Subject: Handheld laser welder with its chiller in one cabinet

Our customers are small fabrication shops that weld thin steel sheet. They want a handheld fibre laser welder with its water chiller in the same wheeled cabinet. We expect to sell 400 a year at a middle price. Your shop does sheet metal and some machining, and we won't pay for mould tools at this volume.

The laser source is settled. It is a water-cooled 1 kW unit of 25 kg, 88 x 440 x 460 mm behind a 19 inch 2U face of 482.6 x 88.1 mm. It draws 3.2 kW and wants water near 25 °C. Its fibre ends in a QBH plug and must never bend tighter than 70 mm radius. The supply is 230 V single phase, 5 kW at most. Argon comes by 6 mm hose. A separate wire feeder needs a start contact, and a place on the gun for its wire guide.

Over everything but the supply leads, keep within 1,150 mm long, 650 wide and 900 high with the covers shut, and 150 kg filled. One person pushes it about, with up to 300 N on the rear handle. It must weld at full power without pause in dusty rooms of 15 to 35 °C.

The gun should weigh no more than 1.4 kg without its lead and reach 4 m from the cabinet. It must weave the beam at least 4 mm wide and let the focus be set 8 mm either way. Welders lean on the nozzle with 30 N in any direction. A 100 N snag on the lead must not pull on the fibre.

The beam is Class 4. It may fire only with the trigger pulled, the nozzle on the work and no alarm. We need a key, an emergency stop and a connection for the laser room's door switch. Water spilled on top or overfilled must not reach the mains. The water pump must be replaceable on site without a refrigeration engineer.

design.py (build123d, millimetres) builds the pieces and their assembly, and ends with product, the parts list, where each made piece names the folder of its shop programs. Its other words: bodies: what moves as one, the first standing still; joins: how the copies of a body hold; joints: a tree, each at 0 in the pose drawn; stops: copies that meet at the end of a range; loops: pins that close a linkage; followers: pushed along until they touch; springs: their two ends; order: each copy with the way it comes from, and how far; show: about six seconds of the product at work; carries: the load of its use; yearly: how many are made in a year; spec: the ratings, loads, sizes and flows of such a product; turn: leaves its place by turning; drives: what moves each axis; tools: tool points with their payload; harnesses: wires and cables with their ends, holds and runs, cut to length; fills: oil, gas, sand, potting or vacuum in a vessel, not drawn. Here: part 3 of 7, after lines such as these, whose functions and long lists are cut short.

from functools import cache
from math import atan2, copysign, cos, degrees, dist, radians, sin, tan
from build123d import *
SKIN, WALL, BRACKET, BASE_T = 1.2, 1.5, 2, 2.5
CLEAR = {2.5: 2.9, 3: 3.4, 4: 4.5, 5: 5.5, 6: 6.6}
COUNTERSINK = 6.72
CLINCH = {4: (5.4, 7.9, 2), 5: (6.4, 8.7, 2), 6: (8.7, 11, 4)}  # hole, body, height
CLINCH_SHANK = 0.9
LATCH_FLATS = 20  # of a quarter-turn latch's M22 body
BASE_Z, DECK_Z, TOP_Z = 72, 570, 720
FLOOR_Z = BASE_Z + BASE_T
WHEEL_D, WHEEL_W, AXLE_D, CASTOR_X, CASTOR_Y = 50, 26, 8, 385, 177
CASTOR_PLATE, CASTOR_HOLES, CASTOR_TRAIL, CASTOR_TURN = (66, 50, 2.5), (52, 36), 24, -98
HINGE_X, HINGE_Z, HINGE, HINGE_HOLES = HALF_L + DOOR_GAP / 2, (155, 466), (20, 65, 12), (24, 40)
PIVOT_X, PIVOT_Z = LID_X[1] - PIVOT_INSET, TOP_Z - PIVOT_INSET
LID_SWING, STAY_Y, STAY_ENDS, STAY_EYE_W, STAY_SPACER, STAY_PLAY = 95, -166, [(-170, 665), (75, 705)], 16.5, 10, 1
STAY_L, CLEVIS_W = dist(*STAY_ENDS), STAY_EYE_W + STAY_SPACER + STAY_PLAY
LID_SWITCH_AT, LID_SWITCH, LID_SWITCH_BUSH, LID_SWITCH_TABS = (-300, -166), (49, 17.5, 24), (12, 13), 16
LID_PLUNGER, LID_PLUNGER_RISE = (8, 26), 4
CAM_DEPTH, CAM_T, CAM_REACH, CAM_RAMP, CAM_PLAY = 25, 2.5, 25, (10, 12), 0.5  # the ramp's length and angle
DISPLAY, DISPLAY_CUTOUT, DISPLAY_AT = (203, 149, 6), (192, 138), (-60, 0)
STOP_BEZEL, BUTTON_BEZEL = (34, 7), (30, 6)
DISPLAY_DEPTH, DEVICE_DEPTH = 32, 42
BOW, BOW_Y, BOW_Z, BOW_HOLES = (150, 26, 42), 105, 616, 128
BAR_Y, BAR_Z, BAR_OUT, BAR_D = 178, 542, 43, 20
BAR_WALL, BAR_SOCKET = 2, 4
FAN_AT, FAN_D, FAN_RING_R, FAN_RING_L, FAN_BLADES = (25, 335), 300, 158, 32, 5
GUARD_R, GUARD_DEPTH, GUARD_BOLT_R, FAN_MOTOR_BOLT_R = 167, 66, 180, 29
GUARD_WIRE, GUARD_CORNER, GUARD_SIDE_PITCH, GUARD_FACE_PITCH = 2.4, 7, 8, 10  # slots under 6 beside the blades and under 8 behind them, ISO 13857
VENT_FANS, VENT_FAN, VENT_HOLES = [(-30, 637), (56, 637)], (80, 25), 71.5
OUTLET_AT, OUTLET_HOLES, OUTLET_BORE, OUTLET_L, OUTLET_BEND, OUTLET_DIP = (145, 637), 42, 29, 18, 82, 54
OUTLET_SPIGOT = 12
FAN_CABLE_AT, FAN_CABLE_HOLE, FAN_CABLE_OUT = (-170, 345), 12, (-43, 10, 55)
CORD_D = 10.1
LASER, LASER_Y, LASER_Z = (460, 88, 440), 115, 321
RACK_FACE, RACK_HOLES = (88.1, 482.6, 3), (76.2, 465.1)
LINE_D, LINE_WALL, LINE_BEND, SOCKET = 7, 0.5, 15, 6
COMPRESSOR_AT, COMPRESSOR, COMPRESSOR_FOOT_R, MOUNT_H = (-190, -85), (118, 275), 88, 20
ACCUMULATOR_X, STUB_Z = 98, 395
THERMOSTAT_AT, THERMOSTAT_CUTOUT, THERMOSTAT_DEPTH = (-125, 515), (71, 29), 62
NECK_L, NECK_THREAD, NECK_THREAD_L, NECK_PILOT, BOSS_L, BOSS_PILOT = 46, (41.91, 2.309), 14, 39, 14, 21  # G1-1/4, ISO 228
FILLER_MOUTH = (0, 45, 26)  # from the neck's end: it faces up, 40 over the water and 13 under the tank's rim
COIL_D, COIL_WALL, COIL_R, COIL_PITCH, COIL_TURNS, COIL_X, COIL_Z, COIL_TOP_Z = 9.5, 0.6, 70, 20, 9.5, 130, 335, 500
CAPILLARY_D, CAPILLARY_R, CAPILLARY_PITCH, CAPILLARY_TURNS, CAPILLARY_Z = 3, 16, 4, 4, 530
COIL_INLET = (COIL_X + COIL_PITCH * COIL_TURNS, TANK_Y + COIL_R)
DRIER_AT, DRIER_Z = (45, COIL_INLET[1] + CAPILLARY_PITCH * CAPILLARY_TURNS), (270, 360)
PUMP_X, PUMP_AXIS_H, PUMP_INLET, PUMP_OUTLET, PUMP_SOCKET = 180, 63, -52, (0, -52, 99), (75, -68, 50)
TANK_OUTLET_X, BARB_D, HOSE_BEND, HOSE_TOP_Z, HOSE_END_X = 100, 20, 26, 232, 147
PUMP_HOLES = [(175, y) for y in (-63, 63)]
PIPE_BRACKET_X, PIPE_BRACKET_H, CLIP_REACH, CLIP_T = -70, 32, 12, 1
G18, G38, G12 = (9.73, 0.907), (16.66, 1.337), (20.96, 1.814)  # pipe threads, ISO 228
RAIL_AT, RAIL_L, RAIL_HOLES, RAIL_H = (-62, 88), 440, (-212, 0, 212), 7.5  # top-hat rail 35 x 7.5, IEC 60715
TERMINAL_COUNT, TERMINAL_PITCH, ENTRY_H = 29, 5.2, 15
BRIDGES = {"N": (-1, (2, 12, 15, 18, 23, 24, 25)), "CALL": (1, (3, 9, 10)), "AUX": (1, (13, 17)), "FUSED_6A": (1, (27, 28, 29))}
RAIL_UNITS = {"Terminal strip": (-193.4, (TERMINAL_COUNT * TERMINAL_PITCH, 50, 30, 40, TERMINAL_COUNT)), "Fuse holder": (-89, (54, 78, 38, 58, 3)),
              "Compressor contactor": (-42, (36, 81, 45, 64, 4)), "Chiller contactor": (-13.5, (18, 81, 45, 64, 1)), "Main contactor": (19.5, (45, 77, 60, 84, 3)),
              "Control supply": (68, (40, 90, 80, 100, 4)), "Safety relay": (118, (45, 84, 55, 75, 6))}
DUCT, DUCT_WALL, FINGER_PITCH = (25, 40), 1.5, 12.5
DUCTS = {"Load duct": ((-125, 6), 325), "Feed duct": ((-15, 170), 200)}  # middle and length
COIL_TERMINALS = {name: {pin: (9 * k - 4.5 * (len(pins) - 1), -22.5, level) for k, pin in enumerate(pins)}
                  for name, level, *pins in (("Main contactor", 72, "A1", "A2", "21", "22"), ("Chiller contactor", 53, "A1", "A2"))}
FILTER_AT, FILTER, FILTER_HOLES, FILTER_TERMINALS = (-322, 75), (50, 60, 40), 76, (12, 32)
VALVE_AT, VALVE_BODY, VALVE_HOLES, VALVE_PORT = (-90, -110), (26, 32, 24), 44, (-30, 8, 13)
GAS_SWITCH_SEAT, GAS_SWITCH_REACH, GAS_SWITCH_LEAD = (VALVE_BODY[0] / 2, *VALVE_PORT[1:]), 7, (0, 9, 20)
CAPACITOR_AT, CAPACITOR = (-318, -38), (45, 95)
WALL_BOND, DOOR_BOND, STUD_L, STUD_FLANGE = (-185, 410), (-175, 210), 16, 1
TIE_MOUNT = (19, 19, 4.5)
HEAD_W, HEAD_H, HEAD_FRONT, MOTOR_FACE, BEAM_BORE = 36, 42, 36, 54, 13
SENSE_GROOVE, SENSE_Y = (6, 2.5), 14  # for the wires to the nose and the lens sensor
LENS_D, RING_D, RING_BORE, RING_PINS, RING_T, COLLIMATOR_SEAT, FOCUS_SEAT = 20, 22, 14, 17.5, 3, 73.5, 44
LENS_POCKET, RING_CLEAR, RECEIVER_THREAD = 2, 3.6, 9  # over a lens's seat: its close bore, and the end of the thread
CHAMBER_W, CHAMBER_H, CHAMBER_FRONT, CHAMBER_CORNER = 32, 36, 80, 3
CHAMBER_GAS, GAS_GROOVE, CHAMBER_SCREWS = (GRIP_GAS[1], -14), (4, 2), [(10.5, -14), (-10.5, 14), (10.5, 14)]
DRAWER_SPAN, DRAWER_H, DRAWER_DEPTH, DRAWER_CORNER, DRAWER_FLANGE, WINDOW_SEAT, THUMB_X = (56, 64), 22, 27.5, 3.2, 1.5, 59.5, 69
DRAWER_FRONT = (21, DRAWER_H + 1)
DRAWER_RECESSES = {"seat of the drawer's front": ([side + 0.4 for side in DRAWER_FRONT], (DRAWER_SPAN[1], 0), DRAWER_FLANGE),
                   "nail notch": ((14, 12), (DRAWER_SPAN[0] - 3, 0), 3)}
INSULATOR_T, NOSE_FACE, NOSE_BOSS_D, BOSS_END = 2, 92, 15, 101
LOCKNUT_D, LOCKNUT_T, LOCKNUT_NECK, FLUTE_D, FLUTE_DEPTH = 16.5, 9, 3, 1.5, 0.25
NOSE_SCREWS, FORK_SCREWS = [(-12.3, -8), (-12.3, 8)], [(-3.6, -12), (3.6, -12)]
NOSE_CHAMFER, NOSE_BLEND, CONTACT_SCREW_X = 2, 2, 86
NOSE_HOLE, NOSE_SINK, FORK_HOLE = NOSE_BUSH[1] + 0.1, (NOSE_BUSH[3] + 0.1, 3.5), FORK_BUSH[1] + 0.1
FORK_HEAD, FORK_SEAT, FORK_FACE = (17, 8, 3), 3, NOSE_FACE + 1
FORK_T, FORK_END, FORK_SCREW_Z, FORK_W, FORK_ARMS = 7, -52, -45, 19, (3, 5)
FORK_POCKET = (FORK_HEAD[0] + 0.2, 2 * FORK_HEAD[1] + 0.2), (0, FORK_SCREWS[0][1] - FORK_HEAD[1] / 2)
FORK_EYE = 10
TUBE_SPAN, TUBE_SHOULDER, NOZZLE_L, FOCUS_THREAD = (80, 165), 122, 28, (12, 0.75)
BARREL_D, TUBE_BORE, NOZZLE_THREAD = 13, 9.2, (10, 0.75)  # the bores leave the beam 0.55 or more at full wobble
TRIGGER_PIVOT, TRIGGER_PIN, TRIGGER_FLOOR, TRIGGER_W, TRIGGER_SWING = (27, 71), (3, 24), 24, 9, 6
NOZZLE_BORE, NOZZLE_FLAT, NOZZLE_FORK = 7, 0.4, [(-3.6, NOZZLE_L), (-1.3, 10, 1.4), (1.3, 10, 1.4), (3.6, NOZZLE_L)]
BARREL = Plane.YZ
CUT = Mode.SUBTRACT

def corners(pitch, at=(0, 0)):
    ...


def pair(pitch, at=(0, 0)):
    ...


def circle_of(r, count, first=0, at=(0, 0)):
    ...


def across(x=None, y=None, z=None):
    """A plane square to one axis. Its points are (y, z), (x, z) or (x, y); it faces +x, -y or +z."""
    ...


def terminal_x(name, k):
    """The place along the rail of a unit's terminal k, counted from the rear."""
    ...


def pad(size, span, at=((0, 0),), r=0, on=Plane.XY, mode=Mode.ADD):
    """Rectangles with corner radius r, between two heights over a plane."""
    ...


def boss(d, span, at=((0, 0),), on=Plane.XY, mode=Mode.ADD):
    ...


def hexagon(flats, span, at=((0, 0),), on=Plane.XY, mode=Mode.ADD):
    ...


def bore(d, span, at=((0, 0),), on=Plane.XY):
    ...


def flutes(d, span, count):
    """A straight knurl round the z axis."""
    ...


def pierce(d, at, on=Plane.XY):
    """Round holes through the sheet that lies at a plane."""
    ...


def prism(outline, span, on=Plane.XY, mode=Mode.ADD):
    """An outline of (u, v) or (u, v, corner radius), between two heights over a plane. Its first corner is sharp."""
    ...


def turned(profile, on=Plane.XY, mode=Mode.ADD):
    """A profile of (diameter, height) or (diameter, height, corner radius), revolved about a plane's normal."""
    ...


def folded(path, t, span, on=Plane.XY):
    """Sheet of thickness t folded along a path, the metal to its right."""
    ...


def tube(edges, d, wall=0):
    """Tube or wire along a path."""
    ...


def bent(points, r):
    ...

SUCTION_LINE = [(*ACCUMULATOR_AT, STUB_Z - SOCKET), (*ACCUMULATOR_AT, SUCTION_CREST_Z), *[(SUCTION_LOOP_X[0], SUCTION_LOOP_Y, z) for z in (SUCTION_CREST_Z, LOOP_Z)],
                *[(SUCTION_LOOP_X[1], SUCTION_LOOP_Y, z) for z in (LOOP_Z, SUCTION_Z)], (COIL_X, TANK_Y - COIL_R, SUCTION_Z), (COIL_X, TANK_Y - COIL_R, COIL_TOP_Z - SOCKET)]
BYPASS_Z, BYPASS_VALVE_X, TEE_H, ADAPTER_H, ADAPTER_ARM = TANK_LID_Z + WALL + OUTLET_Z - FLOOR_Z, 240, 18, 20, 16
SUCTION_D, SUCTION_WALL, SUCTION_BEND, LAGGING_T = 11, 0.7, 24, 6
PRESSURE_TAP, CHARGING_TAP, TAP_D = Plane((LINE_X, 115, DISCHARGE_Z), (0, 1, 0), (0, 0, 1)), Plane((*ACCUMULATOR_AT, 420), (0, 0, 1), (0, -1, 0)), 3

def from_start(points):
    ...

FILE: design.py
def make_lens_chamber():
    half, middle = CHAMBER_W / 2, sum(DRAWER_SPAN) / 2
    with BuildPart() as piece:
        pad((CHAMBER_W, CHAMBER_H), (HEAD_FRONT, CHAMBER_FRONT), r=CHAMBER_CORNER, on=BARREL)
        pad((30, 12), (-CHAMBER_H / 2, 0.5 - CHAMBER_H / 2), [(middle - 4, 0)], 2, mode=CUT)
        bore(RING_D, (HEAD_FRONT, FOCUS_SEAT - RING_CLEAR), on=BARREL)
        bore(RING_D - 1, (HEAD_FRONT, FOCUS_SEAT - LENS_POCKET), on=BARREL)
        bore(LENS_D + 0.1, (HEAD_FRONT, FOCUS_SEAT), on=BARREL)
        bore(BEAM_BORE, (HEAD_FRONT, CHAMBER_FRONT), on=BARREL)
        pad((DRAWER_SPAN[1] - DRAWER_SPAN[0], DRAWER_H), (half - DRAWER_DEPTH, half), [(middle, 0)], DRAWER_CORNER, Plane.XZ, CUT)
        for size, at, deep in DRAWER_RECESSES.values():
            pad(size, (half - deep, half), [at], DRAWER_CORNER, Plane.XZ, CUT)
        pad((2 * SENSE_GROOVE[1], SENSE_GROOVE[0]), (HEAD_FRONT, CHAMBER_FRONT), [(half, 0)], on=BARREL, mode=CUT)
        bore(3.2, (HEAD_FRONT, CHAMBER_FRONT), CHAMBER_SCREWS, BARREL)
        bore(6, (CHAMBER_FRONT - 10, CHAMBER_FRONT), CHAMBER_SCREWS, BARREL)
        # Gas enters ahead of the window, by a groove under the insulator.
        bore(3.2, (HEAD_FRONT, CHAMBER_FRONT), [CHAMBER_GAS], BARREL)
        with BuildSketch(BARREL.offset(CHAMBER_FRONT)):
            SlotCenterPoint((CHAMBER_GAS[0] / 2, CHAMBER_GAS[1] / 2), CHAMBER_GAS, GAS_GROOVE[0])
        extrude(amount=-GAS_GROOVE[1], mode=CUT)
        bore(2.5, (CHAMBER_FRONT - 7, CHAMBER_FRONT), NOSE_SCREWS, BARREL)
        bore(3, (CHAMBER_FRONT - 9, CHAMBER_FRONT), FORK_SCREWS, BARREL)
        bore(3, (half - 7, half), [(THUMB_X, 0)], Plane.XZ)
    return piece.part


def make_window_drawer():
    half = CHAMBER_W / 2
    with BuildPart() as piece:
        pad((DRAWER_SPAN[1] - DRAWER_SPAN[0] - 0.16, DRAWER_H - 0.16), (half - DRAWER_DEPTH + 0.5, half), [(sum(DRAWER_SPAN) / 2, 0)], DRAWER_CORNER, Plane.XZ)
        pad(DRAWER_FRONT, (half - DRAWER_FLANGE, half), [(DRAWER_SPAN[1], 0)], 3, Plane.XZ)
        bore(BEAM_BORE, DRAWER_SPAN, on=BARREL)
        bore(18.1, (WINDOW_SEAT, DRAWER_SPAN[1]), on=BARREL)
        pierce(3.2, [(THUMB_X, 0)], across(y=-half))
    return piece.part


def make_nose_insulator():
    """With the bushes on the four screws it parts the nose, which senses the work, from the rest of the gun. It also covers the gas groove."""
    with BuildPart() as piece:
        pad((CHAMBER_W, CHAMBER_H), (0, INSULATOR_T), r=CHAMBER_CORNER)
        pierce(BEAM_BORE, [(0, 0)])
        pierce(CLEAR[2.5], NOSE_SCREWS)
        pierce(CLEAR[3], FORK_SCREWS)
    return piece.part


def make_nozzle_base():
    back, (pocket, middle) = CHAMBER_FRONT + INSULATOR_T - NOSE_FACE, FORK_POCKET
    with BuildPart() as piece:
        pad((CHAMBER_W, CHAMBER_H), (back, 0), r=CHAMBER_CORNER)
        chamfer(piece.faces().sort_by(Axis.Z)[-1].edges(), NOSE_CHAMFER)
        boss(NOSE_BOSS_D, (0, BOSS_END - NOSE_FACE))
        fillet(piece.edges(Select.LAST).sort_by(Axis.Z)[0], NOSE_BLEND)
        bore(FOCUS_THREAD[0], (back, BOSS_END - NOSE_FACE))
        pad(pocket, (-FORK_SEAT, NOSE_BLEND), [middle], FORK_HEAD[2], mode=CUT)
        bore(NOSE_HOLE, (back, 0), NOSE_SCREWS)
        bore(NOSE_SINK[0], (-NOSE_SINK[1], 0), NOSE_SCREWS)
        bore(FORK_HOLE, (back, 0), FORK_SCREWS)
        bore(3, (CHAMBER_W / 2 - 5.5, CHAMBER_W / 2), [(0, CONTACT_SCREW_X - NOSE_FACE)], Plane.YZ)  # for the sense wire's screw
    return piece.part


def make_focus_tube():
    """Threaded outside for focusing, and inside for the nozzle. The origin is at its shoulder."""
    start, end = TUBE_SPAN[0] - TUBE_SHOULDER, TUBE_SPAN[1] - TUBE_SHOULDER
    d, socket = FOCUS_THREAD[0], NOZZLE_THREAD[0]
    with BuildPart() as piece:
        turned([(TUBE_BORE, start), (d - 1, start), (d, start + 0.5), (d, -1.5), (d - 1, -1.5), (d - 1, 0), (BARREL_D, 0), (BARREL_D, end),
                (socket, end), (socket, end - 8), (TUBE_BORE, end - 8)])
        for mark in (10, 14):
            turned([(BARREL_D - 0.6, mark), (BARREL_D, mark), (BARREL_D, mark + 0.5), (BARREL_D - 0.6, mark + 0.5)], mode=CUT)
        pad((2, 10), (1.5, 8), pair(BARREL_D + 1), mode=CUT)  # spanner flats
    return piece.part


def make_focus_locknut():
    d = FOCUS_THREAD[0]
    with BuildPart() as piece:
        turned([(d, 0), (NOSE_BOSS_D, 0), (NOSE_BOSS_D, LOCKNUT_NECK), (LOCKNUT_D, LOCKNUT_NECK + 0.75), (LOCKNUT_D, LOCKNUT_T - 0.5), (LOCKNUT_D - 1, LOCKNUT_T), (d, LOCKNUT_T)])
        flutes(LOCKNUT_D, (LOCKNUT_NECK, LOCKNUT_T), 40)
    return piece.part


def make_nozzle():
    """Forked tip that rides on an outside corner; the filler wire comes along its flat."""
    d = NOZZLE_THREAD[0]
    with BuildPart() as piece:
        turned([(NOZZLE_BORE, -6), (d - 1, -6), (d, -5.5), (d, -1.5), (d - 1, -1.5), (d - 1, 0), (BARREL_D, 0), (BARREL_D, 7), (BARREL_D - 0.6, 7.6),
                (9.6, NOZZLE_L), (NOZZLE_BORE, NOZZLE_L)])
        pad((BARREL_D, 2 * NOZZLE_FLAT), (0, NOZZLE_L), [(0, -BARREL_D / 2)], mode=CUT)
        prism(NOZZLE_FORK, (-7, 7), Plane.XZ, CUT)
    return piece.part

def make_wire_fork():
    """Takes the wire guide of a separate feeder; the screw draws the thin arm toward the tapped one. Its face is on z = 0."""
    (wide, long, corner), middle, out, crotch = FORK_HEAD, FORK_SCREWS[0][1], FORK_W / 2, -28
    side = [(out, FORK_END), (out, crotch, 3), (4, -23, 2.5), (4, middle - long / 2, 2.5), (wide / 2, middle - long / 2, 0.5), (wide / 2, middle + long / 2, corner)]
    thin, tapped = FORK_ARMS[0] - out, out - FORK_ARMS[1]
    screw = [(FORK_SCREW_Z, -FORK_EYE / 2)]
    with BuildPart() as piece:
        prism(side + [(-p[0], *p[1:]) for p in side[::-1]], (-FORK_T, 0))
        pad((FORK_W, FORK_EYE), (-FORK_EYE, 0), [(0, FORK_SCREW_Z)])
        prism([(thin, FORK_END), (thin, crotch, 4), (tapped, crotch, 4), (tapped, FORK_END)], (-FORK_EYE, 0), mode=CUT)
        pad((CHAMBER_W, CHAMBER_H + 1), (-FORK_T, NOSE_FACE - FORK_SEAT - FORK_FACE), mode=CUT)
        bore(FORK_HOLE, (-FORK_T, 0), FORK_SCREWS)
        bore(4.2, (-out, 0), screw, Plane.YZ)
        bore(4, (0, out), screw, Plane.YZ)
    return piece.part


# ======== Standard parts
BUTTON_HEAD = {3: (5.7, 1.65, 2), 4: (7.6, 2.2, 2.5), 5: (9.5, 2.75, 3), 6: (10.5, 3.3, 4)}  # across, high, key
CAP_HEAD = {2.5: (4.5, 2), 3: (5.5, 2.5), 4: (7, 3)}


def shank(d, length):
    return [(0, -length), (0.78 * d, -length), (d, 0.11 * d - length)]


@cache
def make_button_screw(d, length):
    head, high, key = BUTTON_HEAD[d]
    with BuildPart() as piece:
        turned([*shank(d, length), (d, 0), (head, 0), (head, 0.2 * high), (0.7 * head, high, 0.6 * high), (0, high)])
        hexagon(key, (0.4 * high, high), mode=CUT)
    return piece.part


@cache
def make_cap_screw(d, length):
    head, key = CAP_HEAD[d]
    with BuildPart() as piece:
        turned([*shank(d, length), (d, 0), (head, 0), (head, 0.9 * d), (0.9 * head, d), (0, d)])
        hexagon(key, (0.45 * d, d), mode=CUT)
    return piece.part


def make_set_screw(d, length):
    with BuildPart() as piece:
        turned([*shank(d, length), (d, 0), (0, 0)])
        hexagon(d / 2, (-2, 0), mode=CUT)
    return piece.part


def make_grip_screw():
    with BuildPart() as piece:
        turned([*shank(3, 8), (3, -1.86), (COUNTERSINK, 0), (0, 0)])
        hexagon(2, (-1.2, 0), mode=CUT)
    return piece.part


def make_fan_screw():
    with BuildPart() as piece:
        turned([(0, -13), (0.8, -13), (4.2, -9.6), (4.2, 0), (8, 0), (8, 3.4, 1.8), (0, 3.4)])
        for size in ((4, 0.9), (0.9, 4)):
            pad(size, (1.6, 3.4), mode=CUT)
    return piece.part


def make_shoulder_screw(shoulder):
    with BuildPart() as piece:
        turned([*shank(5, 8), (5, 0), (6, 0), (6, shoulder), (10, shoulder), (10, shoulder + 4.5), (0, shoulder + 4.5)])
        hexagon(3, (shoulder + 2, shoulder + 4.5), mode=CUT)
    return piece.part


def make_weld_stud():
    with BuildPart() as piece:
        turned([(0, 0), (6.5, 0), (6.5, STUD_FLANGE), (5, STUD_FLANGE), (5, STUD_L - 0.5), (4, STUD_L), (0, STUD_L)])
    return piece.part


def make_thumb_screw():
    with BuildPart() as piece:
        turned([*shank(3, 6), (3, 0), (5.5, 0), (5.5, 2), (8, 2), (8, 7.5), (0, 7.5)])
        flutes(8, (2, 7.5), 20)
    return piece.part


@cache
def make_nut(d, flats, high):
    with BuildPart() as piece:
        hexagon(flats, (0, high))
        bore(d, (0, high))
    return piece.part


@cache
def make_sleeve(inside, outside, length):
    """Washers, spacers, standoffs and short hoses."""
    with BuildPart() as piece:
        turned([(inside, 0), (outside, 0), (outside, length), (inside, length)])
    return piece.part


def make_bush(inside, outside, length, rim, t):
    """Insulating bush; the origin is under its flange."""
    with BuildPart() as piece:
        turned([(inside, -length), (outside, -length), (outside, 0), (rim, 0), (rim, t), (inside, t)])
    return piece.part


@cache
def make_pin(d, length):
    """Plungers, studs, magnets, bumpers and the flat window."""
    with BuildPart() as piece:
        turned([(0, 0), (d, 0), (d, length - 0.2), (d - 0.4, length), (0, length)])
    return piece.part


@cache
def make_clinch_nut(d):
    hole, body, high = CLINCH[d]
    with BuildPart() as piece:
        turned([(d, -CLINCH_SHANK), (hole, -CLINCH_SHANK), (hole, 0), (body, 0), (body, high), (d, high)])
    return piece.part


@cache
def make_lock_nut():
    """M6, with a nylon insert."""
    with BuildPart() as piece:
        hexagon(10, (0, 5.2))
        turned([(0, 5.2), (9.4, 5.2), (9.4, 7, 0.7), (0, 7)])
        bore(6, (0, 7))
    return piece.part


def make_trigger_pin():
    d, length = TRIGGER_PIN
    with BuildPart() as piece:
        turned([(0, 0), (d - 0.4, 0), (d, 0.4), (d, 0.75 * length), (d + 0.1, length), (0, length)])
    return piece.part


def make_window_seal():
    """As fitted, squeezed from 3. Its round lip leads it into the chamber."""
    high = DRAWER_SPAN[1] - WINDOW_SEAT - 2
    with BuildPart() as piece:
        turned([(14, 0), (18, 0), (18, high, 1), (14, high, 0.3)])
    return piece.part


def make_gas_seal():
    with BuildPart() as piece:
        Torus(2.5, 0.5)
    return piece.part


def make_grommet(hole, t=WALL):
    with BuildPart() as piece:
        turned([(hole, 0), (hole + 8, 0), (hole + 8, 2), (hole - 6, 2, 2), (hole - 6, -t - 2, 2), (hole + 2, -t - 2), (hole + 2, -t), (hole, -t)])
    return piece.part


def make_tie_mount():
    with BuildPart() as piece:
        pad(TIE_MOUNT, (0, 1.5), r=2)
        pad((8, 6), (1.5, TIE_MOUNT[2]))
        pad((4, 6), (1.5, TIE_MOUNT[2] - 1.2), mode=CUT)
    return piece.part


# ======== Bought units of the cabinet
AXLE_DROP = WHEEL_D / 2 - BASE_Z
LEG_INSIDE = WHEEL_W / 2 + 2
LEG_OUTSIDE = LEG_INSIDE + CASTOR_PLATE[2]


def castor_plate():
    pad(CASTOR_PLATE, (-CASTOR_PLATE[2], 0), r=5)
    pierce(CLEAR[6], corners(CASTOR_HOLES))


def castor_legs(outline, axle_x):
    for side in (-1, 1):
        prism(outline, (side * LEG_INSIDE, side * LEG_OUTSIDE), Plane.XZ)
    bore(AXLE_D, (-LEG_OUTSIDE, LEG_OUTSIDE), [(axle_x, AXLE_DROP)], Plane.XZ)


def make_rigid_castor():
    with BuildPart() as piece:
        castor_plate()
        castor_legs([(-19.5, -2), (19.5, -2), (19.5, -10), (14, -26, 15), (12.5, AXLE_DROP - 12, 12), (-12.5, AXLE_DROP - 12, 12), (-14, -26, 15), (-19.5, -10)], 0)
    return piece.part


def make_swivel_plate():
    with BuildPart() as piece:
        castor_plate()
        turned([(0, -2), (44, -2), (44, -9, 2), (10, -9), (10, -16.2), (18, -16.2), (18, -18), (0, -18)])
    return piece.part


def make_swivel_fork():
    with BuildPart() as piece:
        turned([(10.1, -9.1), (44, -9.1, 2), (44, -16.1, 2), (10.1, -16.1)])
        castor_legs([(-12, -12), (30, -12), (CASTOR_TRAIL + 12, -26, 8), (CASTOR_TRAIL + 9, AXLE_DROP - 9, 8), (CASTOR_TRAIL - 7, AXLE_DROP - 9, 8), (-12, -24, 10)], CASTOR_TRAIL)
        folded([(18, -13), (44, -15), (58, -27), (66, -27)], 2, (-16, 16), Plane.XZ)  # brake pedal
    return piece.part


@cache
def make_wheel():
    half = WHEEL_W / 2
    side = [(AXLE_D + 0.1, half), (16, half), (16, half - 3), (28, half - 3), (30, half), (WHEEL_D, half, 9)]
    with BuildPart() as piece:
        turned(side + [(p[0], -p[1], *p[2:]) for p in side[::-1]], Plane.XZ)
    return piece.part


@cache
def make_castor_axle():
    """Bolt and nut, with the two thread guards that they clamp."""
    inner = WHEEL_W / 2 + 0.2
    with BuildPart() as piece:
        boss(AXLE_D, (-LEG_OUTSIDE, LEG_OUTSIDE), on=Plane.XZ)
        for side in (-1, 1):
            hexagon(10, (side * LEG_OUTSIDE, side * (LEG_OUTSIDE + 5)), on=Plane.XZ)
            turned([(0, side * inner), (34, side * inner), (34, side * (inner + 0.6)), (24, side * LEG_INSIDE), (0, side * LEG_INSIDE)], Plane.XZ)
    return piece.part


def hinge_leaf(side, own, other):
    """A block with its knuckles on the outer edge, relieved for those of the other leaf."""
    wide, long, high = HINGE
    prism([(side * 0.5, 0), (side * wide, 0), (side * wide, high, 2), (side * 0.5, high)], (-long / 2, long / 2), Plane.XZ)
    for span in other:
        bore(8.6, span, [(0, high)], Plane.XZ)
    for span in own:
        boss(8, span, [(0, high)], Plane.XZ)
    bore(5, (0, 10), [(side * HINGE_HOLES[0] / 2, end * HINGE_HOLES[1] / 2) for end in (-1, 1)])


def make_hinge_fixed_leaf():
    end = HINGE[1] / 2
    with BuildPart() as piece:
        hinge_leaf(-1, [(-end, -16), (16, end)], [(-16, 16)])
        boss(4, (-16, 16), [(0, HINGE[2])], Plane.XZ)
    return piece.part


def make_hinge_door_leaf():
    end = HINGE[1] / 2
    with BuildPart() as piece:
        hinge_leaf(1, [(-15.9, 15.9)], [(-end, -15.9), (15.9, end)])
        bore(4.1, (-end, end), [(0, HINGE[2])], Plane.XZ)
    return piece.part


def make_latch_body():
    with BuildPart() as piece:
        pad((32, 110), (0, 3), [(0, 35)], 12)
        turned([(14, -19), (22, -19), (22, 0), (27, 0), (25, 6), (14, 6)])
        bore(14, (0, 3))
        pad((2, 22), (-19, 0), pair(LATCH_FLATS + 2), mode=CUT)
        pad((20, 62), (1, 3), [(0, 51)], 8, mode=CUT)
    return piece.part


def make_latch_barrel():
    with BuildPart() as piece:
        turned([(0, -CAM_DEPTH), (17, -CAM_DEPTH), (17, -19.1), (13.9, -19.1), (13.9, 6.1), (20, 6.1), (19, 7.5), (0, 7.5)])
        pad((8, 8), (0.1 - CAM_DEPTH - CAM_T, -CAM_DEPTH))
        bore(5, (-CAM_DEPTH - CAM_T, -14))
        pad((2, 9), (3, 7.5), mode=CUT)
    return piece.part


def stay_eye(level):
    half = STAY_EYE_W / 2
    boss(13, (-half, half), [(0, level)], Plane.XZ)
    bore(6.1, (-half, half), [(0, level)], Plane.XZ)


def make_stay_cylinder():
    end = STAY_L - 25
    with BuildPart() as piece:
        turned([(0, 0), (8, 0), (8, 14), (15, 14, 2), (15, end, 2), (6.05, end), (6.05, end - 20), (13, end - 20), (13, 20), (0, 20)])
        stay_eye(0)
    return piece.part


def make_stay_rod():
    """Its piston meets the cylinder's gland when the lid is fully open."""
    pivot = Vector(PIVOT_X, PIVOT_Z)
    stroke = (pivot + (Vector(STAY_ENDS[1]) - pivot).rotate(Axis.Z, -LID_SWING) - Vector(STAY_ENDS[0])).length - STAY_L
    crown = STAY_L - 45 - stroke
    with BuildPart() as piece:
        turned([(0, crown - 8), (12.95, crown - 8), (12.95, crown), (6, crown), (6, STAY_L - 16), (9, STAY_L - 16), (9, STAY_L), (0, STAY_L)])
        stay_eye(STAY_L)
    return piece.part


def make_bow_handle():
    half, high, out = BOW[0] / 2, BOW[1], BOW[2]
    with BuildPart() as piece:
        prism([(-half, 0), (-half, out, 3), (half, out, 3), (half, 0), (half - 21, 0), (half - 21, out - 12, 6), (21 - half, out - 12, 6), (21 - half, 0)], (-high / 2, high / 2), Plane.XZ)
        for end in (-1, 1):
            pad((high - 6, 19), (end * (half - 4), end * half), [(0, out - 12.5)], 2, Plane.YZ, CUT)
        bore(6, (0, 13), pair(BOW_HOLES))
    return piece.part


def make_handle_post():
    with BuildPart() as piece:
        turned([(0, 0), (29, 0), (26, BAR_OUT + 14, 12), (0, BAR_OUT + 14)])
        bore(BAR_D + 0.1, (-BAR_SOCKET, 20), [(0, BAR_OUT)], Plane.YZ)
        bore(6, (0, 13))
    return piece.part


def wire_rings(d, rings):
    """Each ring is a radius and a height."""
    add([Solid.make_torus(r, d / 2, Plane.XY.offset(level).rotated((0, 0, 20))) for r, level in rings])


def blades(count, outline, pitch, level, t):
    for k in range(count):
        prism(outline, (-t / 2, t / 2), Plane(Pos(0, 0, level) * Rot(0, 0, 360 * k / count) * Rot(pitch, 0, 0)))


def make_fan_guard():
    out, top, round_off = GUARD_R, GUARD_DEPTH + 1, GUARD_CORNER * (1 - cos(radians(45)))
    with BuildPart() as piece:
        wire_rings(GUARD_WIRE, [(out - round_off, top - round_off)])
        pad((20, 13), (0, top + 2), [(-out, FAN_CABLE_OUT[1])], mode=CUT)  # the motor's cable passes here
        boss(104, (GUARD_DEPTH - 1, GUARD_DEPTH + 1.5))
        for angle in range(0, 360, 45):
            spoke = Plane.XY.rotated((0, 0, angle))
            for side in (-6, 6) if angle % 90 else (0,):
                tube(bent([spoke.from_local_coords(p) for p in ((out, side, 1 if side else 9), (out, side, top), (44, side, top))], GUARD_CORNER), 4.5 if side else 3.5)
            if angle % 90:
                pad((26, 20), (0, 3), [(GUARD_BOLT_R - 3, 0)], 3, spoke)
        wire_rings(GUARD_WIRE, [(out, level) for level in range(top - GUARD_FACE_PITCH, 10, -GUARD_SIDE_PITCH)]
                   + [(r, top) for r in range(out - GUARD_FACE_PITCH, 50, -GUARD_FACE_PITCH)])
        pierce(CLEAR[6], circle_of(GUARD_BOLT_R, 4, 45))
        pierce(CLEAR[4], circle_of(FAN_MOTOR_BOLT_R, 4), across(z=GUARD_DEPTH))
    return piece.part


def make_fan_motor():
    with BuildPart() as piece:
        turned([(0, GUARD_DEPTH - 1), (84, GUARD_DEPTH - 1), (92, 40), (12.1, 40), (12.1, 56), (0, 56)])
        bore(4, (GUARD_DEPTH - 11, GUARD_DEPTH), circle_of(FAN_MOTOR_BOLT_R, 4))
    return piece.part


def make_fan_impeller():
    tip = FAN_D / 2
    with BuildPart() as piece:
        turned([(0, -22), (92, -22, 10), (92, 39.5), (12, 39.5), (12, 55.9), (0, 55.9)])
        blades(FAN_BLADES, [(36, -24), (tip - 12, -58, 12), (tip + 2, 0, 120), (tip - 14, 72, 5), (90, 38, 60), (36, 24)], 26, 10, 1.5)
    return piece.part


def make_vent_fan():
    size, deep = VENT_FAN
    with BuildPart() as piece:
        pad((size, size), (-deep, 0), r=4)
        bore(size - 3, (-deep, 0))
        boss(36, (-3, 0))
        for strut in ((size - 1, 3), (3, size - 1)):
            pad(strut, (-2, 0))
        boss(8, (-16, -3))
        bore(3.3, (-deep, 0), corners((VENT_HOLES, VENT_HOLES)))
    return piece.part


def make_vent_rotor():
    with BuildPart() as piece:
        turned([(0, -23), (36, -23, 2), (36, -3.5), (8.1, -3.5), (8.1, -16.1), (0, -16.1)])
        blades(7, [(16, -6), (35.5, -12), (37.5, 0), (35.5, 12), (16, 6)], 38, -13, 1)
    return piece.part


def make_vent_guard():
    with BuildPart() as piece:
        for angle in (45, 135):
            pad((VENT_HOLES / cos(radians(45)), 1.6), (0, 1.6), on=Plane.XY.rotated((0, 0, angle)))
        boss(8, (0, 1.6), corners((VENT_HOLES, VENT_HOLES)))
        wire_rings(1.6, [(r, 2) for r in range(10, 39, 7)])
        pierce(CLEAR[4], corners((VENT_HOLES, VENT_HOLES)))
    return piece.part


def make_cable_outlet():
    """Its spigot grips the conduit inside the wall; its mouth is flared, so that the fibre's bend begins there."""
    with BuildPart() as piece:
        pad((56, 56), (0, 5), r=5)
        boss(OUTLET_BORE + 4.5, (-OUTLET_SPIGOT, 0))
        turned([(0, 5), (36, 5), (35, OUTLET_L - 6), (37, OUTLET_L - 5), (37, OUTLET_L, 1), (0, OUTLET_L)])
        turned([(0, -OUTLET_SPIGOT), (OUTLET_BORE, -OUTLET_SPIGOT), (OUTLET_BORE, OUTLET_L / 2, 60), (OUTLET_BORE + 4, OUTLET_L), (0, OUTLET_L)], mode=CUT)
        bore(CLEAR[4], (0, 5), corners((OUTLET_HOLES, OUTLET_HOLES)))
    return piece.part


def bulkhead(thread, flats, d, length):
    """A gland, socket or union that a nut holds in a wall."""
    turned([(0, -12), (thread, -12), (thread, 0), (d, 0), (d, length, 1.5), (0, length)])
    hexagon(flats, (0, 4))


def make_mains_gland():
    with BuildPart() as piece:
        bulkhead(20, 25, 23, 26)
        hexagon(25, (10, 19))  # cap nut
        bore(CORD_D, (-12, 26))
    return piece.part


def make_rear_socket(pins):
    with BuildPart() as piece:
        bulkhead(16, 19, 15, 12)
        bore(11.5, (3, 12))
        boss(1.5, (3, 10), circle_of(3, pins))
        pad((1.5, 2), (3, 11), [(0, 5.5)])  # key and pins
    return piece.part


def make_gas_inlet():
    """Push-in socket for 6 mm tube, ISO 14743, with its release collar."""
    with BuildPart() as piece:
        bulkhead(16, 19, 13, 16)
        turned([(0, 16), (8, 16), (8, 17.5), (12, 17.5), (12, 19), (0, 19)])
        bore(4, (-12, 19))
        bore(6.1, (2, 19))
    return piece.part


# ======== Bought controls and electrics
def make_display():
    with BuildPart() as piece:
        pad(DISPLAY, (0, DISPLAY[2]), r=5)
        chamfer(piece.faces().sort_by(Axis.Z)[-1].edges(), 2)
        pad((155, 88), (DISPLAY[2] - 1, DISPLAY[2]), mode=CUT)
        pad((DISPLAY_CUTOUT[0] - 1, DISPLAY_CUTOUT[1] - 1), (-DISPLAY_DEPTH, 0), r=2)
        pad((10, 8), (-14, -11), corners((120, DISPLAY_CUTOUT[1] - 1)), mode=CUT)
    return piece.part


def make_display_clamp():
    with BuildPart() as piece:
        pad((10, 13), (-14, -11), [(0, 2.5)])
        boss(4, (-22, -WALL), [(0, 5)])
        boss(7, (-25, -22), [(0, 5)])
    return piece.part


def make_panel_device(bezel, high):
    """Fixed part of a 22 mm button or switch, with its contact block."""
    with BuildPart() as piece:
        turned([(0, -DEVICE_DEPTH), (20, -DEVICE_DEPTH), (20, -14), (22, -14), (22, 0), (bezel, 0), (bezel - 2, high), (16.1, high), (16.1, -6), (0, -6)])
        pad((3, 3), (0.1 - WALL, 0), [(0, 11)])  # key
    return piece.part


def make_stop_mushroom():
    with BuildPart() as piece:
        turned([(0, -2), (16, -2), (16, 11), (32, 11), (32, 14), (40, 15), (40, 23, 3), (0, 24)])
    return piece.part


def make_key_knob():
    with BuildPart() as piece:
        turned([(0, -6), (16, -6), (16, BUTTON_BEZEL[1] + 0.1), (25, BUTTON_BEZEL[1] + 0.1), (23, 19, 1), (0, 19)])
        pad((2, 9), (11, 19), mode=CUT)
    return piece.part


def make_start_cap():
    with BuildPart() as piece:
        turned([(0, -3), (16, -3), (16, BUTTON_BEZEL[1] + 0.5, 1), (0, BUTTON_BEZEL[1] + 0.5)])
    return piece.part


def make_din_rail(length, holes):
    """The origin is on its top face."""
    side = [(17.5, 0), (12.5, 0), (12.5, 1 - RAIL_H)]
    under = [(13.5, -RAIL_H), (13.5, -1), (17.5, -1)]
    with BuildPart() as piece:
        prism(side + [(-y, z) for y, z in side[::-1] + under[::-1]] + under, (-length / 2, length / 2), Plane.YZ)
        pierce(CLEAR[4], [(x, 0) for x in holes], across(z=-RAIL_H))
    return piece.part


def rail_unit(wide, long, shoulder, high, count):
    """A case that hooks over the rail. Wires enter at both sides, under the screws in its shoulders."""
    row, entry = [wide * ((k + 0.5) / count - 0.5) for k in range(count)], min(6, wide / count - 1.2)
    pad((wide, long), (-4, shoulder))
    pad((wide, min(45, long - 24)), (shoulder, high))
    pad((wide, 35.1), (-1.05, 0), mode=CUT)
    pad((wide, 34), (-4, 0), mode=CUT)
    bore(entry, (shoulder - 4, shoulder), [(x, side * (long / 2 - 6)) for x in row for side in (-1, 1)])
    pad((entry, 8), (ENTRY_H - 3, ENTRY_H + 3), [(x, side * (long / 2 - 4)) for x in row for side in (-1, 1)], mode=CUT)


def make_rail_unit(*sizes):
    with BuildPart() as piece:
        rail_unit(*sizes)
    return piece.part


def make_terminal_strip():
    middle, sizes = RAIL_UNITS["Terminal strip"]
    with BuildPart() as piece:
        rail_unit(*sizes)
        for channel, teeth in BRIDGES.values():
            row = [terminal_x("Terminal strip", k) - middle for k in teeth]
            pad((row[-1] - row[0], 2), (sizes[3], sizes[3] + 1.5), [((row[0] + row[-1]) / 2, 3 * channel)])
            pad((4, 3), (sizes[3], sizes[3] + 2), [(x, 3 * channel) for x in row])
    return piece.part


def make_contactor(name):
    """The 24 V coil, and a mirror contact, have their terminals on the upper tier."""
    sizes = RAIL_UNITS[name][1]
    with BuildPart() as piece:
        rail_unit(*sizes)
        for x, y, z in COIL_TERMINALS[name].values():
            pad((5, 8), (z - 2.5, z + 2.5), [(x, y + 4)], mode=CUT)
            bore(5, (sizes[3] - 4, sizes[3]), [(x, y + 5)])
    return piece.part


BREAKER_CASE, BREAKER_PIVOT = (36, 81, 45, 66, 2), (-8, 62)


def make_breaker():
    with BuildPart() as piece:
        rail_unit(*BREAKER_CASE)
        pad((28.2, 20), (55, 66), [(0, BREAKER_PIVOT[0])], mode=CUT)
        boss(3, (-15, 15), [BREAKER_PIVOT], Plane.YZ)
    return piece.part


def make_breaker_lever():
    with BuildPart() as piece:
        boss(11, (-14, 14), on=Plane.YZ)
        pad((28, 4), (0, 17), on=Plane.XY.rotated((35, 0, 0)))
        bore(3.1, (-14, 14), on=Plane.YZ)
    return piece.part


# The groups of terminals that face each duct: unit, first and last terminal
DUCT_BRANCHES = {
    "Load duct": {"chiller terminals": ("Terminal strip", 1, 11), "pump terminals": ("Terminal strip", 14, 17), "source terminals": ("Terminal strip", 20, 24),
                  "fuses": ("Fuse holder", 2, 2), "compressor contactor": ("Compressor contactor", 1, 4), "chiller contactor": ("Chiller contactor", 1, 1),
                  "main contactor": ("Main contactor", 1, 2), "control supply": ("Control supply", 1, 1)},
    "Feed duct": {"fuses": ("Fuse holder", 1, 3), "compressor contactor": ("Compressor contactor", 1, 2), "chiller contactor": ("Chiller contactor", 1, 1),
                  "main contactor": ("Main contactor", 1, 2), "control supply": ("Control supply", 1, 3)},
}


def make_duct(name):
    """Its fingers are broken out where wires leave for the rail."""
    (x, y), length = DUCTS[name]
    (wide, high), inner = DUCT, DUCT[0] / 2 * (1 if y < RAIL_AT[1] else -1)
    slots = [FINGER_PITCH * k - length / 2 for k in range(1, round(length / FINGER_PITCH))]
    leaving = [terminal_x(unit, (first + last) / 2) - x for unit, first, last in DUCT_BRANCHES[name].values()]
    broken = [finger for slot in slots[:-1] for finger in [slot + FINGER_PITCH / 2] if any(-18 < finger - at < 10 for at in leaving)]
    with BuildPart() as piece:
        pad((length, wide), (0, high))
        pad((length, 1), (high - 4, high - 2), [(0, side * wide / 2) for side in (-1, 1)], mode=CUT)
        pad((length, wide - 2 * DUCT_WALL), (DUCT_WALL, high), mode=CUT)
        pad((5, wide), (8, high), [(slot, 0) for slot in slots], mode=CUT)
        pad((FINGER_PITCH, 4 * DUCT_WALL), (8, high), [(finger, inner) for finger in broken], mode=CUT)
        pierce(CLEAR[4], pair(length - 80))
    return piece.part


def make_duct_cover(name):
    half, length = DUCT[0] / 2, DUCTS[name][1]
    side = [(half + 1.2, 1.2), (half + 1.2, -3.8), (half, -3.8), (half - 0.5, -2.05), (half, -2.05), (half, 0)]
    with BuildPart() as piece:
        prism(side + [(-y, z) for y, z in side[::-1]], (-length / 2, length / 2), Plane.YZ)
    return piece.part


def make_mains_filter():
    pitch, level = FILTER_TERMINALS
    with BuildPart() as piece:
        pad((FILTER[0], FILTER_HOLES + 10), (0, 1.5), r=4)
        pad(FILTER, (0, FILTER[2]), r=3)
        terminals = [(x, end * (FILTER[1] / 2 - 4)) for x in (-pitch, 0, pitch) for end in (-1, 1)]
        pad((6, 8), (level - 3, level + 3), terminals, mode=CUT)
        bore(5, (FILTER[2] - 3, FILTER[2]), terminals)
        pierce(CLEAR[4], circle_of(FILTER_HOLES / 2, 2, 90))
    return piece.part


def make_gas_valve():
    """Its inlet runs on to a G1/8 port, ISO 228, for the pressure switch."""
    seat = GAS_SWITCH_SEAT[0]
    with BuildPart() as piece:
        pad((22, VALVE_HOLES + 10), (0, 1.5), r=3)
        pad(VALVE_BODY, (0, VALVE_BODY[2]))
        pad((28, 28), (VALVE_BODY[2], 58), r=4)
        ports = pair(2 * VALVE_PORT[1], (0, VALVE_PORT[2]))
        boss(12, (VALVE_PORT[0], 0), ports, Plane.YZ)
        bore(4, (VALVE_PORT[0], 0), ports, Plane.YZ)
        bore(4, (0, seat), ports[1:], Plane.YZ)
        bore(G18[0], (seat - GAS_SWITCH_REACH - 2, seat), ports[1:], Plane.YZ)
        pierce(CLEAR[4], circle_of(VALVE_HOLES / 2, 2, 90))
    return piece.part


def make_gas_switch():
    x, y, z = GAS_SWITCH_LEAD
    with BuildPart() as piece:
        fitting(G18[0], GAS_SWITCH_REACH, 14, 13, 26)
        boss(6, (-y, 0), [(x, z)], Plane.XZ)
        bore(3, (-GAS_SWITCH_REACH, 4))
    return piece.part


def make_lid_switch():
    """The origin is on the shoulder of its threaded bush."""
    (bush, high), deep = LID_SWITCH_BUSH, LID_SWITCH[2]
    with BuildPart() as piece:
        pad(LID_SWITCH, (-deep, 0), r=3)
        boss(bush, (0, high))
        bore(LID_PLUNGER[0] + 0.1, (-8, high))
        pad((0.5, 4.8), (-deep - 7, -deep), pair(LID_SWITCH_TABS))
    return piece.part


def make_run_capacitor():
    d, high = CAPACITOR
    with BuildPart() as piece:
        turned([*shank(8, 10), (8, 0), (d, 0, 2), (d, high, 2), (0, high)])
        pad((0.8, 6.3), (high, high + 8), pair(12))
    return piece.part


def make_thermostat():
    wide, high = THERMOSTAT_CUTOUT
    with BuildPart() as piece:
        pad((wide + 6, high + 6), (0, 5), r=2)
        pad((wide - 0.6, high - 0.6), (-THERMOSTAT_DEPTH, 0), r=1)
        prism([(-wide / 2 - 0.6, -WALL), (wide / 2 + 0.6, -WALL), (wide / 2 - 1, -12), (1 - wide / 2, -12)], (-5, 5), Plane.XZ)  # side clips
        pad((38, 24), (4.5, 5), [(-13, 0)], 1, mode=CUT)
        pad((8, 6), (5, 5.8), [(x, y) for x in (16, 28) for y in (-9, 0, 9)], 1)
    return piece.part


# Sockets on the back of the source, by their height over its middle
LASER_FIBRE, LASER_CONTROL, LASER_WATER_OUT, LASER_WATER_IN, LASER_MAINS = 130, 60, -10, -110, -180


def make_laser_source():
    back, face = -LASER[0], RACK_FACE[2]
    with BuildPart() as piece:
        pad(LASER[1:], (back, 0), r=2)
        pad(RACK_FACE, (0, face), r=2)
        bore(7, (0, face), corners(RACK_HOLES))
        for end in (-205, 205):
            prism([(-36, face), (-36, 36, 8), (36, 36, 8), (36, face), (28, face), (28, 28, 3), (-28, 28, 3), (-28, face)], (end - 5, end + 5), Plane.XZ)
        boss(6, (face, face + 2), [(0, v) for v in (100, 120, 140)])
        turned([(0, back), (26, back), (26, back - 10), (12, back - 30), (0, back - 30)], Plane((0, LASER_FIBRE, 0)))
        pad((14, 54), (back - 6, back), [(0, LASER_CONTROL)], 2)
        boss(22, (back - 24, back), [(0, LASER_WATER_OUT), (0, LASER_WATER_IN), (0, LASER_MAINS)])
        bore(8, (back - 24, back), [(0, LASER_WATER_OUT), (0, LASER_WATER_IN)])
    return piece.part


# ======== Bought units of the chiller
def make_compressor():
    (d, high), stub, side = COMPRESSOR, STUB_Z - FLOOR_Z, Plane((ACCUMULATOR_X, 0, 0))
    with BuildPart() as piece:
        turned([(0, 10), (d, 10, 20), (d, high + 10, 20), (11, high + 10), (11, stub), (0, stub)])
        for angle in (60, 180, 300):
            pad((COMPRESSOR_FOOT_R, 34), (MOUNT_H, MOUNT_H + 3), [(COMPRESSOR_FOOT_R / 2 + 16, 0)], 15, Plane.XY.rotated((0, 0, angle)))
        bore(18, (0, MOUNT_H + 3), circle_of(COMPRESSOR_FOOT_R, 3, 60))
        pad((36, 34), (high, high + 36), [(0, 27)], 6)  # terminal cover
        turned([(0, 100), (64, 100, 20), (64, high, 20), (15, high), (15, stub), (0, stub)], side)
        tube(bent([(ACCUMULATOR_X, 0, 105), (ACCUMULATOR_X, 0, 60), (d / 2 - 8, 0, 60)], 24), 16)
        pad((20, 24), (200, 220), [(d / 2 + 4, 0)])
        for line, at in ((LINE_D, (0, 0)), (SUCTION_D, (ACCUMULATOR_X, 0))):
            bore(line + 0.1, (stub - SOCKET, stub), [at])
            bore(line - 1, (stub - 30, stub), [at])
    return piece.part


def make_compressor_mount():
    with BuildPart() as piece:
        turned([(6.6, 0), (32, 0), (28, MOUNT_H), (18, MOUNT_H), (18, MOUNT_H + 3), (21, MOUNT_H + 3), (19, MOUNT_H + 5), (6.6, MOUNT_H + 5)])
    return piece.part


def make_drier():
    long = DRIER_Z[1] - DRIER_Z[0]
    with BuildPart() as piece:
        turned([(LINE_D + 0.1, 0), (9, 0), (9, 8), (19, 16), (19, long - 18), (5, long - 8), (5, long), (CAPILLARY_D + 0.1, long), (CAPILLARY_D + 0.1, long - 9),
                (17, long - 19), (17, 17), (LINE_D + 0.1, 9)])
    return piece.part


def make_pipe_clip():
    """The origin is under its screw."""
    near, far, r = CLIP_REACH - LINE_D / 2, CLIP_REACH + LINE_D / 2, LINE_D / 2
    outside = [(-5, CLIP_T), (near - CLIP_T, CLIP_T, 0.5), (near - CLIP_T, LINE_D + CLIP_T, r + CLIP_T), (far + CLIP_T, LINE_D + CLIP_T, r + CLIP_T), (far + CLIP_T, CLIP_T)]
    with BuildPart() as piece:
        prism([(-5, 0), *outside, (far, CLIP_T), (far, LINE_D, r), (near, LINE_D, r), (near, 0, 0.5 + CLIP_T)], (-5, 5), Plane.XZ)
        pierce(4.8, [(0, 0)])
    return piece.part


def make_coil_adapter():
    """The capillary comes in from above, and the bypass from the side."""
    top, arm = ADAPTER_H, [(0, BYPASS_Z - COIL_TOP_Z)]
    with BuildPart() as piece:
        turned([(0, -SOCKET), (11.5, -SOCKET), (11.5, top - 4), (5, top - 1), (5, top), (0, top)])
        boss(LINE_D + 2, (-ADAPTER_ARM, 0), arm, Plane.YZ)
        bore(COIL_D + 0.1, (-SOCKET, 0))
        bore(COIL_D - 2 * COIL_WALL, (0, top - SOCKET))
        bore(CAPILLARY_D + 0.1, (0, top))
        bore(LINE_D + 0.1, (-ADAPTER_ARM, SOCKET - ADAPTER_ARM), arm, Plane.YZ)
        bore(5, (-ADAPTER_ARM, 0), arm, Plane.YZ)
    return piece.part


BYPASS_VALVE_L, BYPASS_COIL = COIL_INLET[0] - ADAPTER_ARM + SOCKET - BYPASS_VALVE_X, 46


def make_bypass_valve():
    """The origin is in the mouth of its inlet; its coil lies to one side."""
    middle = BYPASS_VALVE_L / 2
    with BuildPart() as piece:
        turned([(0, 0), (LINE_D + 2, 0), (LINE_D + 2, middle - 11), (16, middle - 11), (16, middle + 11), (LINE_D, middle + 11), (LINE_D, BYPASS_VALVE_L), (0, BYPASS_VALVE_L)])
        boss(12, (-12, 0), [(0, middle)], Plane.YZ)
        pad((28, 30), (-BYPASS_COIL, -12), [(0, middle)], 4, Plane.YZ)
        bore(LINE_D + 0.1, (0, SOCKET))
        bore(5.5, (0, middle - 2))
        bore(2, (0, BYPASS_VALVE_L))
        bore(5.5, (middle + 2, BYPASS_VALVE_L))
    return piece.part


def saddle(line, high):
    """A brazing saddle on a line that runs along x, with its stem."""
    boss(line + 2.1, (-8, 8), on=Plane.YZ)
    pad((16, 2 * line), (-line, 0), mode=CUT)
    boss(6, (0, high))
    bore(line + 0.1, (-8, 8), on=Plane.YZ)
    bore(TAP_D, (0, high - 2))


def make_bypass_tee():
    with BuildPart() as piece:
        saddle(LINE_D, TEE_H - SOCKET)
        boss(LINE_D + 2, (7, TEE_H))
        bore(LINE_D + 0.1, (TEE_H - SOCKET, TEE_H))
        bore(TAP_D, (0, TEE_H))
    return piece.part


PRESSURE_SWITCH_H = 55

def make_pressure_switch():
    with BuildPart() as piece:
        saddle(LINE_D, 30)
        turned([(0, 30), (22, 30), (22, 38), (17, 38), (17, PRESSURE_SWITCH_H, 2), (0, PRESSURE_SWITCH_H)])
    return piece.part


def make_charging_valve():
    with BuildPart() as piece:
        saddle(SUCTION_D, 30)
        hexagon(11, (30, 36))
        turned([(0, 36), (9, 36), (9, 39), (13, 39), (13, 51, 1), (0, 51)])
    return piece.part


def make_suction_lagging():
    """It leaves the brazed joints and the charging valve bare."""
    points = from_start(SUCTION_LINE)
    with BuildPart() as piece:
        tube(bent([points[0] + (0, 0, 50), *points[1:-2], points[-2] + (points[-3] - points[-2]).normalized() * SUCTION_BEND], SUCTION_BEND),
             SUCTION_D + 2 * LAGGING_T, LAGGING_T - 0.05)
    return piece.part


def make_pump():
    """The water comes in by the barb on its axis, and leaves the rim of its casing by a G1/2 port, ISO 228."""
    shaft, (x, y, z) = Plane((0, 0, PUMP_AXIS_H), (0, 1, 0), (1, 0, 0)), PUMP_OUTLET
    barb = [(0, PUMP_INLET), (BARB_D - 2, PUMP_INLET), (BARB_D, PUMP_INLET + 3), (BARB_D, -30)]
    with BuildPart() as piece:
        turned([*barb, (100, -30, 8), (100, 30), (70, 30), (70, 45), (110, 45), (110, 55), (94, 55), (94, 190), (114, 190), (114, 220, 12), (0, 220)], shaft)
        with BuildSketch(shaft.offset(55)):
            with PolarLocations(50, 20):
                Rectangle(8, 2.5)
        extrude(amount=135)  # the motor's fins
        pad((5, 60), (218, 220), [(u, 0) for u in range(-27, 28, 9)], on=shaft, mode=CUT)  # its fan's grille
        pad((130, 146), (0, 5), [(122, 0)], 5)
        pad((120, 60), (5, 22), [(122, 0)])
        pad((75, 60), (40, 83), [(PUMP_SOCKET[0] + 47.5, 60)], 6, Plane.XZ)  # terminal box
        boss(12, (PUMP_SOCKET[0], PUMP_SOCKET[0] + 10), [PUMP_SOCKET[1:]], Plane.YZ)
        boss(27, (0, -y), [(x, z)], Plane.XZ)
        bore(16, (PUMP_INLET, 0), on=shaft)
        bore(84, (-8, 8), on=shaft)
        bore(14, (0, -y), [(x, z)], Plane.XZ)
        bore(G12[0], (-y - 14, -y), [(x, z)], Plane.XZ)
        bore(CLEAR[6], (0, 5), PUMP_HOLES)
    return piece.part


def make_suction_hose():
    """Moulded elbow; the origin is where its two axes meet."""
    with BuildPart() as piece:
        tube(bent([(0, 0, HOSE_TOP_Z - FLOOR_Z - PUMP_AXIS_H), (0, 0, 0), (HOSE_END_X - TANK_OUTLET_X, 0, 0)], HOSE_BEND), BARB_D + 7, 4)
    return piece.part


def make_hose_clamp():
    with BuildPart() as piece:
        boss(BARB_D + 8.6, (0, 9))
        pad((8, 18), (0, 9), [(BARB_D / 2 + 7.6, 0)], 2)
        bore(BARB_D + 7, (0, 9))
    return piece.part


def fitting(thread, reach, flats, d, length):
    """Male thread below z = 0, hexagon, round body."""
    boss(thread, (-reach, 0))
    turned([(0, 0), (d, 0), (d, length, 1), (0, length)])
    hexagon(flats, (0, 6))


def make_push_fitting(thread, reach, flats, d, length, passage):
    with BuildPart() as piece:
        fitting(thread, reach, flats, d, length)
        bore(passage, (-reach, length))
    return piece.part


BRANCH_L, BRANCH_H, BRANCH_SIDE, PUSH_L = 34, 19, 20, 20
RESTRICTOR, RESTRICTOR_DEPTH = (1.8, 4.03, 5), 16  # it passes 1.4 l/min to the optics, which the heater warms by 6 K
FLOW_SWITCH, GUN_FLOW_SWITCH = (70, 8), (56, 4)  # length and passage


def make_pump_branch():
    """Swivel elbow with its two push-in sockets side by side."""
    main, side = [(0, BRANCH_H)], [(-BRANCH_SIDE, BRANCH_H)]
    with BuildPart() as piece:
        fitting(G12[0], 12, 24, 22, BRANCH_H + 12)
        pad((14, BRANCH_SIDE + 7), (BRANCH_H - 7, BRANCH_H + 7), [(0, -BRANCH_SIDE / 2 - 3.5)], 3)
        for at, d in ((main, 20), (side, 12)):
            boss(d, (-BRANCH_L, 0), at, Plane.YZ)
        bore(10, (-12, BRANCH_H + 6))
        bore(8, (-BRANCH_L, 0), main, Plane.YZ)
        bore(4, (-BRANCH_L, 3), side, Plane.YZ)
        bore(3, (0, BRANCH_SIDE), main, Plane.XZ)
    return piece.part


def make_flow_switch(length, passage):
    with BuildPart() as piece:
        fitting(G38[0], 10, 24, 22, length)
        pad((14, 12), (16, 50), [(0, 13)], 2)
        bore(passage, (-10, length))
    return piece.part


def make_drain_valve():
    with BuildPart() as piece:
        fitting(G38[0], 10, 22, 20, 46)
        pad((8, 7), (22, 42), [(0, 12)], 2)
        bore(8, (-10, 24))
        bore(8, (32, 46))
    return piece.part


def make_water_probe():
    with BuildPart() as piece:
        fitting(G38[0], 10, 22, 12, 16)
        boss(6, (-40, 0))
    return piece.part


def make_filler_elbow():
    """Its union nut is tightened with the mouth upright."""
    d, (_, high, out) = NECK_THREAD[0], FILLER_MOUTH
    with BuildPart() as piece:
        hexagon(48, (1 - NECK_THREAD_L, 4))
        boss(d, (-high, NECK_THREAD_L - high), [(0, out)], Plane.XZ)
        bore(d, (1 - NECK_THREAD_L, 0))
        bore(36, (0, 4))
        bore(36, (-high, NECK_THREAD_L - high), [(0, out)], Plane.XZ)
        tube(bent([(0, 0, 0), (0, 0, out), FILLER_MOUTH], 21), NECK_PILOT, 3)
    return piece.part
